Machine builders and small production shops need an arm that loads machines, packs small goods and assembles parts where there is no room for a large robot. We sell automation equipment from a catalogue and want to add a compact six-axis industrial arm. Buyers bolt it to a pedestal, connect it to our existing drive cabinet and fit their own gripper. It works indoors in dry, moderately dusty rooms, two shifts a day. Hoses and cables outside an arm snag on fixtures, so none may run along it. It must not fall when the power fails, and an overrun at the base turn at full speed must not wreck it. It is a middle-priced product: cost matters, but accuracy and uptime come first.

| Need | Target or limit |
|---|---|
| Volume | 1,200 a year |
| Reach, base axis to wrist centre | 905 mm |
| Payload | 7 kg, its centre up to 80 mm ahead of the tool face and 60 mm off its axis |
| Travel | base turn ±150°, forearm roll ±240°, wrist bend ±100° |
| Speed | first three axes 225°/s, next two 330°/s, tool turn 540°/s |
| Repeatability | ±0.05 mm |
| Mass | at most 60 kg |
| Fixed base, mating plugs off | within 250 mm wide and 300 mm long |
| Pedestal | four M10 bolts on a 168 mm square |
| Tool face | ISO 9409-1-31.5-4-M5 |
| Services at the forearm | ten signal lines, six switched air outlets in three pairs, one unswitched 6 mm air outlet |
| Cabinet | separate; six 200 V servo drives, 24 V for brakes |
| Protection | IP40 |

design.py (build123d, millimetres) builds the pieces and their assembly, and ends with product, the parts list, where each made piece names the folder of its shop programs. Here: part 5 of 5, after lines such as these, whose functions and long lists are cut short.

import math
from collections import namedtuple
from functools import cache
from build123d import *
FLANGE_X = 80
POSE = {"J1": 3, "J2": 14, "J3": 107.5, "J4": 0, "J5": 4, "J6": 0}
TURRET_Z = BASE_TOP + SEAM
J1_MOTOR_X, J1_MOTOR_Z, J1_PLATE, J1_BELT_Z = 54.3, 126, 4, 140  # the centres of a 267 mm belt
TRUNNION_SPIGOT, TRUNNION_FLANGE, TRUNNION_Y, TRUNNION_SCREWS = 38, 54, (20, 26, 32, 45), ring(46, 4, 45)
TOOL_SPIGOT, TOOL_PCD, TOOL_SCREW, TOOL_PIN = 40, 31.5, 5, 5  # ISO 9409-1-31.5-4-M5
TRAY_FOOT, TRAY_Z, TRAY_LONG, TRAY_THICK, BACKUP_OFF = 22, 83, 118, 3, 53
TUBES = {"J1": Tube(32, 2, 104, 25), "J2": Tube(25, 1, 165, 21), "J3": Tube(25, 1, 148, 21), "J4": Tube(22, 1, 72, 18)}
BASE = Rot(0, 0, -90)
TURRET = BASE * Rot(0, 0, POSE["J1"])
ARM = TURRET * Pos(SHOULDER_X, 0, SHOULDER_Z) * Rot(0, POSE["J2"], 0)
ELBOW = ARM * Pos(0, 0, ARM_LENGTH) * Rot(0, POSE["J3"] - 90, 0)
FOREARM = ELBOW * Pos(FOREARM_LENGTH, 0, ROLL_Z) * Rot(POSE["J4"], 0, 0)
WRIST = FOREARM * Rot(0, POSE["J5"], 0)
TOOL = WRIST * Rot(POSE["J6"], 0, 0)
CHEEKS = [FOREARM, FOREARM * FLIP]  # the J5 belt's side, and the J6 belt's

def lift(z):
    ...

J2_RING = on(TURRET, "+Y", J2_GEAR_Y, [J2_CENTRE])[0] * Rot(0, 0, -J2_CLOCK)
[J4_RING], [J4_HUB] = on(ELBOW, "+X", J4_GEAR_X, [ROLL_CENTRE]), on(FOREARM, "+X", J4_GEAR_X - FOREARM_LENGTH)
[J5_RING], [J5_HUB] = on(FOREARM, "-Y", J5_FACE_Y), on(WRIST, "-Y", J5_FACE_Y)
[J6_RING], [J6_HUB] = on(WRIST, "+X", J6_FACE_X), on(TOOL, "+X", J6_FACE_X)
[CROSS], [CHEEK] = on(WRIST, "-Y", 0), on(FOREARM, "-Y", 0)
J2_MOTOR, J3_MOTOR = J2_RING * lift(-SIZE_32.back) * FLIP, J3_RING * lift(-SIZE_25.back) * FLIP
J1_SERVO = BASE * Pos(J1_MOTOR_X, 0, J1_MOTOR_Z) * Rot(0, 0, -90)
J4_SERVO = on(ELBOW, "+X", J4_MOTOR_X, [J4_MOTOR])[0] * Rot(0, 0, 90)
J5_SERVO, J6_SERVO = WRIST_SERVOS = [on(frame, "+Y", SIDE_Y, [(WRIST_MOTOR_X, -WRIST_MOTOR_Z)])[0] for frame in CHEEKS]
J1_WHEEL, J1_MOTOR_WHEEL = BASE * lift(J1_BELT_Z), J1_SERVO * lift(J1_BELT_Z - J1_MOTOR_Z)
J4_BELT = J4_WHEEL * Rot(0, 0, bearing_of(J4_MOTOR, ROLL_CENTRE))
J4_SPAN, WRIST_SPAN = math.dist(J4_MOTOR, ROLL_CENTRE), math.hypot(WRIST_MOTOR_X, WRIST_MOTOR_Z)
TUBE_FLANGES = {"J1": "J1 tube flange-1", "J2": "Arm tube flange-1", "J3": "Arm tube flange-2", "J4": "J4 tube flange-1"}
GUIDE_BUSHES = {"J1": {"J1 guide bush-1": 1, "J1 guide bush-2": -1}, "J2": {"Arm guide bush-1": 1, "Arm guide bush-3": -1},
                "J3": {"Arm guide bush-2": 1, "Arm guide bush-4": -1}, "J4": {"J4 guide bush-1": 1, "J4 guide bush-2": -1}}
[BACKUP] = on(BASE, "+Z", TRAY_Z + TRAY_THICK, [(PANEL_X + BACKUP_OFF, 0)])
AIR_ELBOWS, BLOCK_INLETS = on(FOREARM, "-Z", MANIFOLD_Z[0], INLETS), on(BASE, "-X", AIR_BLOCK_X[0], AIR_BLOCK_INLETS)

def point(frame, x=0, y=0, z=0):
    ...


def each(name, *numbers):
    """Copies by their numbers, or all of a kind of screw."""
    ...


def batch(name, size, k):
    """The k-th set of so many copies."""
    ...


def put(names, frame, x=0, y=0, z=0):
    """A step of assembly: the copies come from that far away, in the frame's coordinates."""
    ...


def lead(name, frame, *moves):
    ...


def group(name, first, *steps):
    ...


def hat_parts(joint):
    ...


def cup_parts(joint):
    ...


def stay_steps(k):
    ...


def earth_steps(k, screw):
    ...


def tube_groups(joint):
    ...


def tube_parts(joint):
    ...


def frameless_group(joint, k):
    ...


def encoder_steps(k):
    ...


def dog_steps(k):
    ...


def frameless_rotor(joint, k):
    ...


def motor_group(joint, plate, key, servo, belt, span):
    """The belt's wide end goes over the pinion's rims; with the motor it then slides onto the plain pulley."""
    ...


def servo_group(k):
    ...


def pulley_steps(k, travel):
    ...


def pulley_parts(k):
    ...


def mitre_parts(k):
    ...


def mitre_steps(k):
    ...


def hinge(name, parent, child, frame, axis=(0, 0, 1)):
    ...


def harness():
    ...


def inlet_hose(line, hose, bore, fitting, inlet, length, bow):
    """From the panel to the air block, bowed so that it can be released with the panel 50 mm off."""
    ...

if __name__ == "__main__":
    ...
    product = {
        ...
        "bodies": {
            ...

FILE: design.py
            "forearm": ["Forearm-1", "J4 circular spline-1", *tube_parts("J4"), *each("J4 hub screw"), "Access plug-1", *each("Wrist motor", 1, 2), *each("Wrist motor plate", 1, 2),
                        *each("Wrist motor screw"), *each("Wrist plate screw"), *each("Wrist belt", 1, 2), "J5 gear housing-1", *each("J5 ring screw"), "Bearing cap-1", *each("Bearing cap screw"),
                        "Fork bearing outer-1", "Fork wave washer-1", "Valve manifold-1", *each("Gallery plug", 1, 2), *batch("Valve", 3, 1), *batch("Valve gasket", 3, 1), *each("Valve screw"),
                        *each("Silencer", 1, 2), *batch("Air elbow", 3, 1), *batch("Air swivel", 3, 2), "Tie bar-1", *each("Tie bar screw"),
                        *batch("Port fitting", 6, 1), *each("Manifold screw"), "Direct fitting-1",
                        "User socket-1", "Socket cap-1", *each("User socket screw"), "Earth washer-5", "Earth screw-2", *each("Fork cover", 1, 2), *each("Fork cover screw")],
            "wrist": ["Wrist body-1", "J5 flexspline-1", *each("J5 hub screw"), *each("J5 dowel", 1, 2), "Trunnion-1", *each("Trunnion screw"), "Fork bearing inner-1", *each("Cross bearing outer", 1, 2),
                      "J6 gear housing-1", *each("J6 ring screw"), "Cross shaft seal-1", *each("Side O-ring", 1, 2), "Nose O-ring-1", *each("Grease plug")],
            "flange": ["Tool flange-1", "J6 flexspline-1", "J6 dowel-1", *each("Tool flange screw")],
            **{f"{joint} input": [f"{joint} wave generator-1", f"{joint} pulley-1", *each(f"{joint} pulley screw")] for joint in ("J1", "J4")},
            **{f"{joint} rotor": [f"{joint} motor shaft-1", f"{joint} motor pulley-1", key] for joint, key in (("J1", "J1 pulley key-1"), ("J4", "Hub key-5"))},
            "J2 rotor": frameless_rotor("J2", 1),
            "J3 rotor": frameless_rotor("J3", 2),
            **{f"J{k + 4} rotor": [f"Wrist motor shaft-{k}", *pulley_parts(k)] for k in (1, 2)},
            "J5 input": ["J5 wave generator-1", *pulley_parts(3)],
            "J6 input": ["J6 wave generator-1", *mitre_parts(2)],
            "J6 cross shaft": ["Cross shaft-1", *each("Cross bearing inner", 1, 2), "Pulley spacer-1", *mitre_parts(1), *pulley_parts(4)],
        },

        "joins": [
            *([f"{joint} cable tube-1", flange, "braze"] for joint, flange in TUBE_FLANGES.items()),
            *([f"{joint} motor pulley-1", f"{joint} motor shaft-1", "press"] for joint in ("J1", "J4")),
            *([f"Wrist pulley-{k}", shaft, "press"] for k, shaft in enumerate((*each("Wrist motor shaft", 1, 2), "J5 wave generator-1", "Cross shaft-1"), 1)),
            *([bush, f"{joint} cable tube-1", "press"] for joint, bushes in GUIDE_BUSHES.items() for bush in bushes),
            *(join for k, joint in enumerate(("J2", "J3"), 1) for join in (
                [f"{joint} rotor shaft-1", f"{joint} wave generator-1", "press"], [f"Rear bearing inner-{k}", f"{joint} rotor shaft-1", "press"],
                [f"{joint} rotor-1", f"{joint} rotor shaft-1", "glue"], [f"{joint} stator-1", f"{joint} motor can-1", "glue"])),
            *([buffer, "Base-1", "glue"] for buffer in each("J1 buffer", 1, 2)), *([buffer, "Upper arm-1", "glue"] for buffer in batch("Arm buffer", 4, 1)),
            *([cup, "Base-1", "glue"] for cup in each("J1 crush cup", 1, 2)), ["J2 crush cup-1", "Upper arm-1", "glue"],
            ["J1 stop-1", "Base-1", "rests"],  # the turret's underside keeps it in its groove
            ["J1 stop pin-1", "Turret-1", "press"], ["Access plug-1", "Forearm-1", "snap"],
            *([dowel, "Wrist body-1", "press"] for dowel in each("J5 dowel", 1, 2)), ["J6 dowel-1", "Tool flange-1", "press"], ["Fork bearing inner-1", "Trunnion-1", "press"],
            ["Cross bearing inner-1", "Cross shaft-1", "glue"], *([part, "Trunnion-1", "press"] for part in (*each("Cross bearing outer", 1, 2), "Cross shaft seal-1")),
        ],
        # The ranges are the controller's. J1 to J3 have buffered stops just beyond them.
        "joints": [
            hinge("J1", "base", "turret", BASE * lift(TURRET_Z)), hinge("J2", "turret", "upper arm", ARM, (0, 1, 0)), hinge("J3", "upper arm", "elbow", ELBOW, (0, 1, 0)),
            hinge("J4", "elbow", "forearm", J4_RING), hinge("J5", "forearm", "wrist", WRIST, (0, 1, 0)), hinge("J6", "wrist", "flange", J6_RING),
            hinge("J1 input", "base", "J1 input", BASE * lift(J1_BELT_Z)), hinge("J1 rotor", "base", "J1 rotor", J1_SERVO),
            hinge("J2 rotor", "turret", "J2 rotor", J2_RING), hinge("J3 rotor", "elbow", "J3 rotor", J3_MOTOR),
            hinge("J4 input", "elbow", "J4 input", J4_RING), hinge("J4 rotor", "elbow", "J4 rotor", J4_SERVO),
            hinge("J5 input", "forearm", "J5 input", J5_RING, (0, 0, -1)), hinge("J5 rotor", "forearm", "J5 rotor", J5_SERVO),
            hinge("J6 input", "wrist", "J6 input", J6_RING), hinge("J6 cross shaft", "wrist", "J6 cross shaft", CROSS * lift(TRUNNION_Y[2])), hinge("J6 rotor", "forearm", "J6 rotor", J6_SERVO),
        ],
        "couples": [
            *({"follows": follower, "drive": joint, "ratio": ratio, "between": [f"{joint} wave generator-1", f"{joint} {output}-1"], "unit": True} for joint, follower, ratio, output in (
                ("J1", "J1 input", -80, "flexspline"), ("J2", "J2 rotor", 101, "circular spline"), ("J3", "J3 rotor", 101, "circular spline"),
                ("J4", "J4 input", 51, "circular spline"), ("J5", "J5 input", -80, "flexspline"), ("J6", "J6 input", -50, "flexspline"))),
            {"follows": "J1 rotor", "drive": "J1 input", "between": ["J1 motor pulley-1", "J1 pulley-1"], "belt": "J1 belt-1"},
            {"follows": "J4 rotor", "drive": "J4 input", "between": ["J4 motor pulley-1", "J4 pulley-1"], "belt": "J4 belt-1"},
            {"follows": "J5 rotor", "drive": "J5 input", "between": ["Wrist pulley-1", "Wrist pulley-3"], "belt": "Wrist belt-1"},
            {"follows": "J6 cross shaft", "drive": "J6 input", "ratio": -1, "between": ["Mitre gear-1", "Mitre gear-2"]},
            {"follows": "J6 rotor", "drive": "J6 cross shaft", "between": ["Wrist pulley-2", "Wrist pulley-4"], "belt": "Wrist belt-2"},  # it also turns with J5, one to one
        ],
        # At most motor torque x ratio x 0.75, or the gear's rating. J4 allows 0.36 Nm for the drag of its gear's seals.
        # J1's peak and speed are limits set in its amplifier, for the sake of its crush cups.
        "drives": [
            {"joint": "J1", "by": ["J1 motor-1", "J1 motor shaft-1"], "rated": 95, "peak": 180, "speed": 240, "brake": True},
            {"joint": "J2", "by": ["J2 stator-1", "J2 rotor-1"], "rated": 178, "peak": 433, "speed": 252.5, "brake": True},
            {"joint": "J3", "by": ["J3 stator-1", "J3 rotor-1"], "rated": 87, "peak": 204, "speed": 303, "brake": True},
            {"joint": "J4", "by": ["J4 motor-1", "J4 motor shaft-1"], "rated": 19, "peak": 57, "speed": 378.75, "brake": True},
            {"joint": "J5", "by": ["Wrist motor-1", "Wrist motor shaft-1"], "rated": 19, "peak": 43, "speed": 378.75, "brake": True},
            {"joint": "J6", "by": ["Wrist motor-2", "Wrist motor shaft-2"], "rated": 7, "peak": 23, "speed": 606, "brake": True, "with": "J5"},
        ],
        "tools": [{"on": "Tool flange-1", "at": point(TOOL, FLANGE_X), "payload_kg": 7}],
        "harnesses": [harness(), inlet_hose("Valve", 4, 2.5, "Port fitting-7", BLOCK_INLETS[0], 146, (-76, 20, 22)),
                      inlet_hose("Direct", 6, 4, "Direct fitting-2", BLOCK_INLETS[1], 146, (-72, 42, 26))],
        "order": [
            {"put": ["Base-1"]}, put(each("J1 crush cup", 1, 2), BASE, z=40), put(each("J1 buffer", 1, 2), BASE, z=40), put("J1 stop-1", BASE, z=40),
            *(step for joint in TUBES for step in tube_groups(joint)),
            frameless_group("J2", 1),
            group("turret", "Turret-1", put("J1 stop pin-1", TURRET, z=-40), put("@J1 cable way", TURRET, z=-40), put(each("J1 tube screw"), TURRET, z=-120),
                  put(hat_parts("J1"), TURRET, z=-120), put(each("J1 ring screw"), TURRET, z=-60), put("J1 pulley-1", TURRET, z=-40), put(each("J1 pulley screw"), TURRET, z=-40),
                  put("@J2 drive", TURRET, y=190), put(each("J2 ring screw"), TURRET, y=80), *dog_steps(1), *encoder_steps(1), *stay_steps(2), *earth_steps(2, "Earth bonding screw-1")),
            put("@turret", BASE, z=120), put("Large hub ring-1", BASE, z=-170), put(each("J1 hub screw"), BASE, z=-180), *stay_steps(1),
            motor_group("J1", "J1 motor plate-1", "J1 pulley key-1", J1_SERVO, J1_WHEEL, J1_MOTOR_X), put("@J1 motor set", BASE, z=-170), put(each("J1 plate screw"), BASE, z=-160),
            group("upper arm", "Upper arm-1", put("J2 crush cup-1", ARM, y=-20), put(batch("Arm buffer", 4, 1), ARM, y=-20), *stay_steps(3), *earth_steps(3, "Earth bonding screw-2")),
            put("@upper arm", ARM, y=60), put("Large hub ring-2", ARM, y=90), put(each("J2 hub screw"), ARM, y=90), put("@J2 cable way", ARM, y=230), put(batch("Arm tube screw", 3, 1), ARM, y=90),
            frameless_group("J3", 2),
            group("J4 gear", hat_parts("J4"), put("J4 pulley-1", ELBOW, x=-20), put(each("J4 pulley screw"), ELBOW, x=-30)),
            motor_group("J4", "J4 motor bracket-1", "Hub key-5", J4_SERVO, J4_BELT, J4_SPAN),
            group("elbow", "Elbow housing-1", put("@J3 drive", ELBOW, y=140), put(each("J3 ring screw"), ELBOW, y=60), *dog_steps(2), *encoder_steps(2), *stay_steps(4),
                  put("@J4 gear", ELBOW, x=80), put(each("J4 ring screw"), ELBOW, x=60), lead("@J4 motor set", ELBOW, (-12.5, 0, 0), (0, -100, 0)), put(each("J4 bracket screw"), ELBOW, y=-70),
                  *earth_steps(4, "Earth bonding screw-3"), put("Plug screw-1", ELBOW, z=30), put("Eyebolt plug-1", ELBOW, x=-20)),
            put("@elbow", ELBOW, y=-60), put("Small hub ring-1", ARM, y=90), put(each("J3 hub screw"), ARM, y=90), put("@J3 cable way", ARM, y=230), put(batch("Arm tube screw", 3, 2), ARM, y=90),
            # The valve block gets its fittings and its leak test on the bench.
            *(group(f"air inlet {k}", f"Air elbow-{k}", put(f"Air swivel-{k + 3}", FOREARM, x=-20)) for k in (1, 2, 3)),
            group("valves", "Valve manifold-1", put(["Gallery plug-1", *each("Silencer", 1, 2)], FOREARM, x=-10), put("Gallery plug-2", FOREARM, y=10),
                  *(put(f"@air inlet {k}", FOREARM, z=-20) for k in (1, 2, 3)), put("Tie bar-1", FOREARM, y=-20), put(each("Tie bar screw"), FOREARM, y=-20),
                  put(batch("Valve gasket", 3, 1), FOREARM, z=-20), put(batch("Valve", 3, 1), FOREARM, z=-25), put(each("Valve screw"), FOREARM, z=-35)),
            put("Forearm-1", FOREARM, x=30), put("@J4 cable way", FOREARM, x=330), put(each("J4 hub screw"), FOREARM, x=270),
            lead("@valves", FOREARM, (0, 0, -1.5), (-25.5, 0, 0), (0, 90, 0)), put(each("Manifold screw"), FOREARM, z=20), put([*batch("Port fitting", 6, 1), "Direct fitting-1"], FOREARM, z=20),
            *earth_steps(5, "Earth screw-2"),
            group("panel", "Connector panel-1", put(["Valve air union-1", "Direct air union-1"], BASE, x=-30), put(["Valve air nut-1", "Direct air nut-1"], BASE, x=20),
                  put(["Motor socket-1", "Signal socket-1", "Encoder socket-1"], BASE, x=40), put(each("Socket screw"), BASE, x=-35), *earth_steps(1, "Earth screw-1"), *earth_steps(6, "Earth screw-3")),
            put(["User socket-1", "Socket cap-1"], FOREARM, z=30), put(each("User socket screw"), FOREARM, z=30),
            group("air block", "Air block-1", put("Gallery plug-3", BASE, y=10), put(batch("Air swivel", 3, 1), BASE, z=20), put(["Port fitting-7", "Direct fitting-2"], BASE, x=-20)),
            group("bottom", "Bottom plate-1", put("@air block", BASE, z=20), put(each("Air block screw"), BASE, z=50)),
            # The board's leads come out through the panel's window, and are plugged and tied while the drawer lies outside.
            group("drawer", "Battery hatch-1", put("Battery tray-1", BASE, x=30), put(each("Tray screw"), BASE, x=125),
                  put(batch("Spacer", 4, 1), BACKUP, z=30), put("Backup board-1", BACKUP, z=30), put(each("Board screw"), BACKUP, z=30)),
            put("@bottom", BASE, z=-55), put(each("Bottom plate screw"), BASE, z=-20), put("@panel", BASE, x=-30), put(each("Panel screw"), BASE, x=-20),
            put("@drawer", BASE, x=-TRAY_LONG - 3), put(each("Hatch screw"), BASE, x=-20),
            *(step for k, frame in enumerate(CHEEKS, 1) for step in (servo_group(k), put(f"@J{k + 4} motor set", frame, y=150), put(batch("Wrist plate screw", 3, k), frame, y=20))),
            put("Access plug-1", FOREARM, x=140),
            # The dowels are pressed into the bare wrist body and tool flange, so that no force goes through a gear's bearing.
            group("wrist", "Wrist body-1", put(each("J5 dowel", 1, 2), WRIST, y=20), put("Side O-ring-1", WRIST, y=20), put("Grease plug-1", WRIST, z=-20), put("Grease plug-2", WRIST, x=-20)),
            put("@wrist", WRIST, x=110), put(cup_parts("J5"), FOREARM, y=50), put(each("J5 ring screw"), FOREARM, y=30), put(each("J5 hub screw"), WRIST, y=-90),
            group("trunnion", "Trunnion-1", put("Cross shaft seal-1", CROSS, z=-20), put(["Cross bearing inner-1", "Cross bearing outer-1"], CROSS, z=-20), put("Cross shaft-1", CROSS, z=50),
                  put(["Cross bearing inner-2", "Cross bearing outer-2"], CROSS, z=30), *mitre_steps(1), put("Side O-ring-2", CROSS, z=-30)),
            put("@trunnion", CROSS, z=60), put(each("Trunnion screw"), CROSS, z=40), put(["Fork bearing inner-1", "Fork bearing outer-1"], CROSS, z=30),
            put("Fork wave washer-1", CROSS, z=30), put("Bearing cap-1", CROSS, z=30), put(each("Bearing cap screw"), CROSS, z=30), put("Pulley spacer-1", CROSS, z=20),
            group("J6 gear", cup_parts("J6"), *mitre_steps(2), put("Nose O-ring-1", WRIST, x=-50)),
            group("flange", "Tool flange-1", put("J6 dowel-1", WRIST, x=-20)),
            put("@J6 gear", WRIST, x=70), put(each("J6 ring screw"), WRIST, x=40), put("@flange", WRIST, x=20), put(each("Tool flange screw"), WRIST, x=30),
            *(step for k in (1, 2) for step in (put(f"Wrist belt-{k}", CHEEKS[k - 1], y=20), *pulley_steps(k + 2, -20))),
            put("Drum cap-1", TURRET, y=-30), put(each("Drum cap screw"), TURRET, y=-30),
            put(["Shoulder cover-1", "Arm top cover-1"], ARM, y=40), put(each("Shoulder cover screw") + each("Top cover screw"), ARM, y=40),
            put("Elbow cover-1", ELBOW, y=-40), put(each("Elbow cover screw"), ELBOW, y=-40),
            *(step for k, frame in enumerate(CHEEKS, 1) for step in (put(f"Fork cover-{k}", frame, y=60), put(batch("Fork cover screw", 4, k), frame, y=50))),
        ],
        "show": [
            {"move": {"J1": -45, "J2": 34, "J3": -12, "J5": 32.5, "J6": 90}, "seconds": 1.2},
            {"move": {"J1": -45, "J2": -5, "J3": -15, "J5": 74.5, "J6": 180}, "seconds": 0.8},
            {"move": {"J1": 40, "J2": -35, "J3": -30, "J4": 180, "J5": 50, "J6": 0}, "seconds": 1.3},
            {"move": {"J1": 130, "J2": 30, "J3": -22, "J4": 180, "J5": -54.5, "J6": -200}, "seconds": 1.3},
            {"move": {joint: 0 for joint in POSE}, "seconds": 1.5},
        ],
        "stands": False, "mounted": ["Base-1"],
        "spec": {"grams": 51000, "ip": 40, "mates": [["Tool flange-1", f"PCD {TOOL_PCD}"]]},
    }
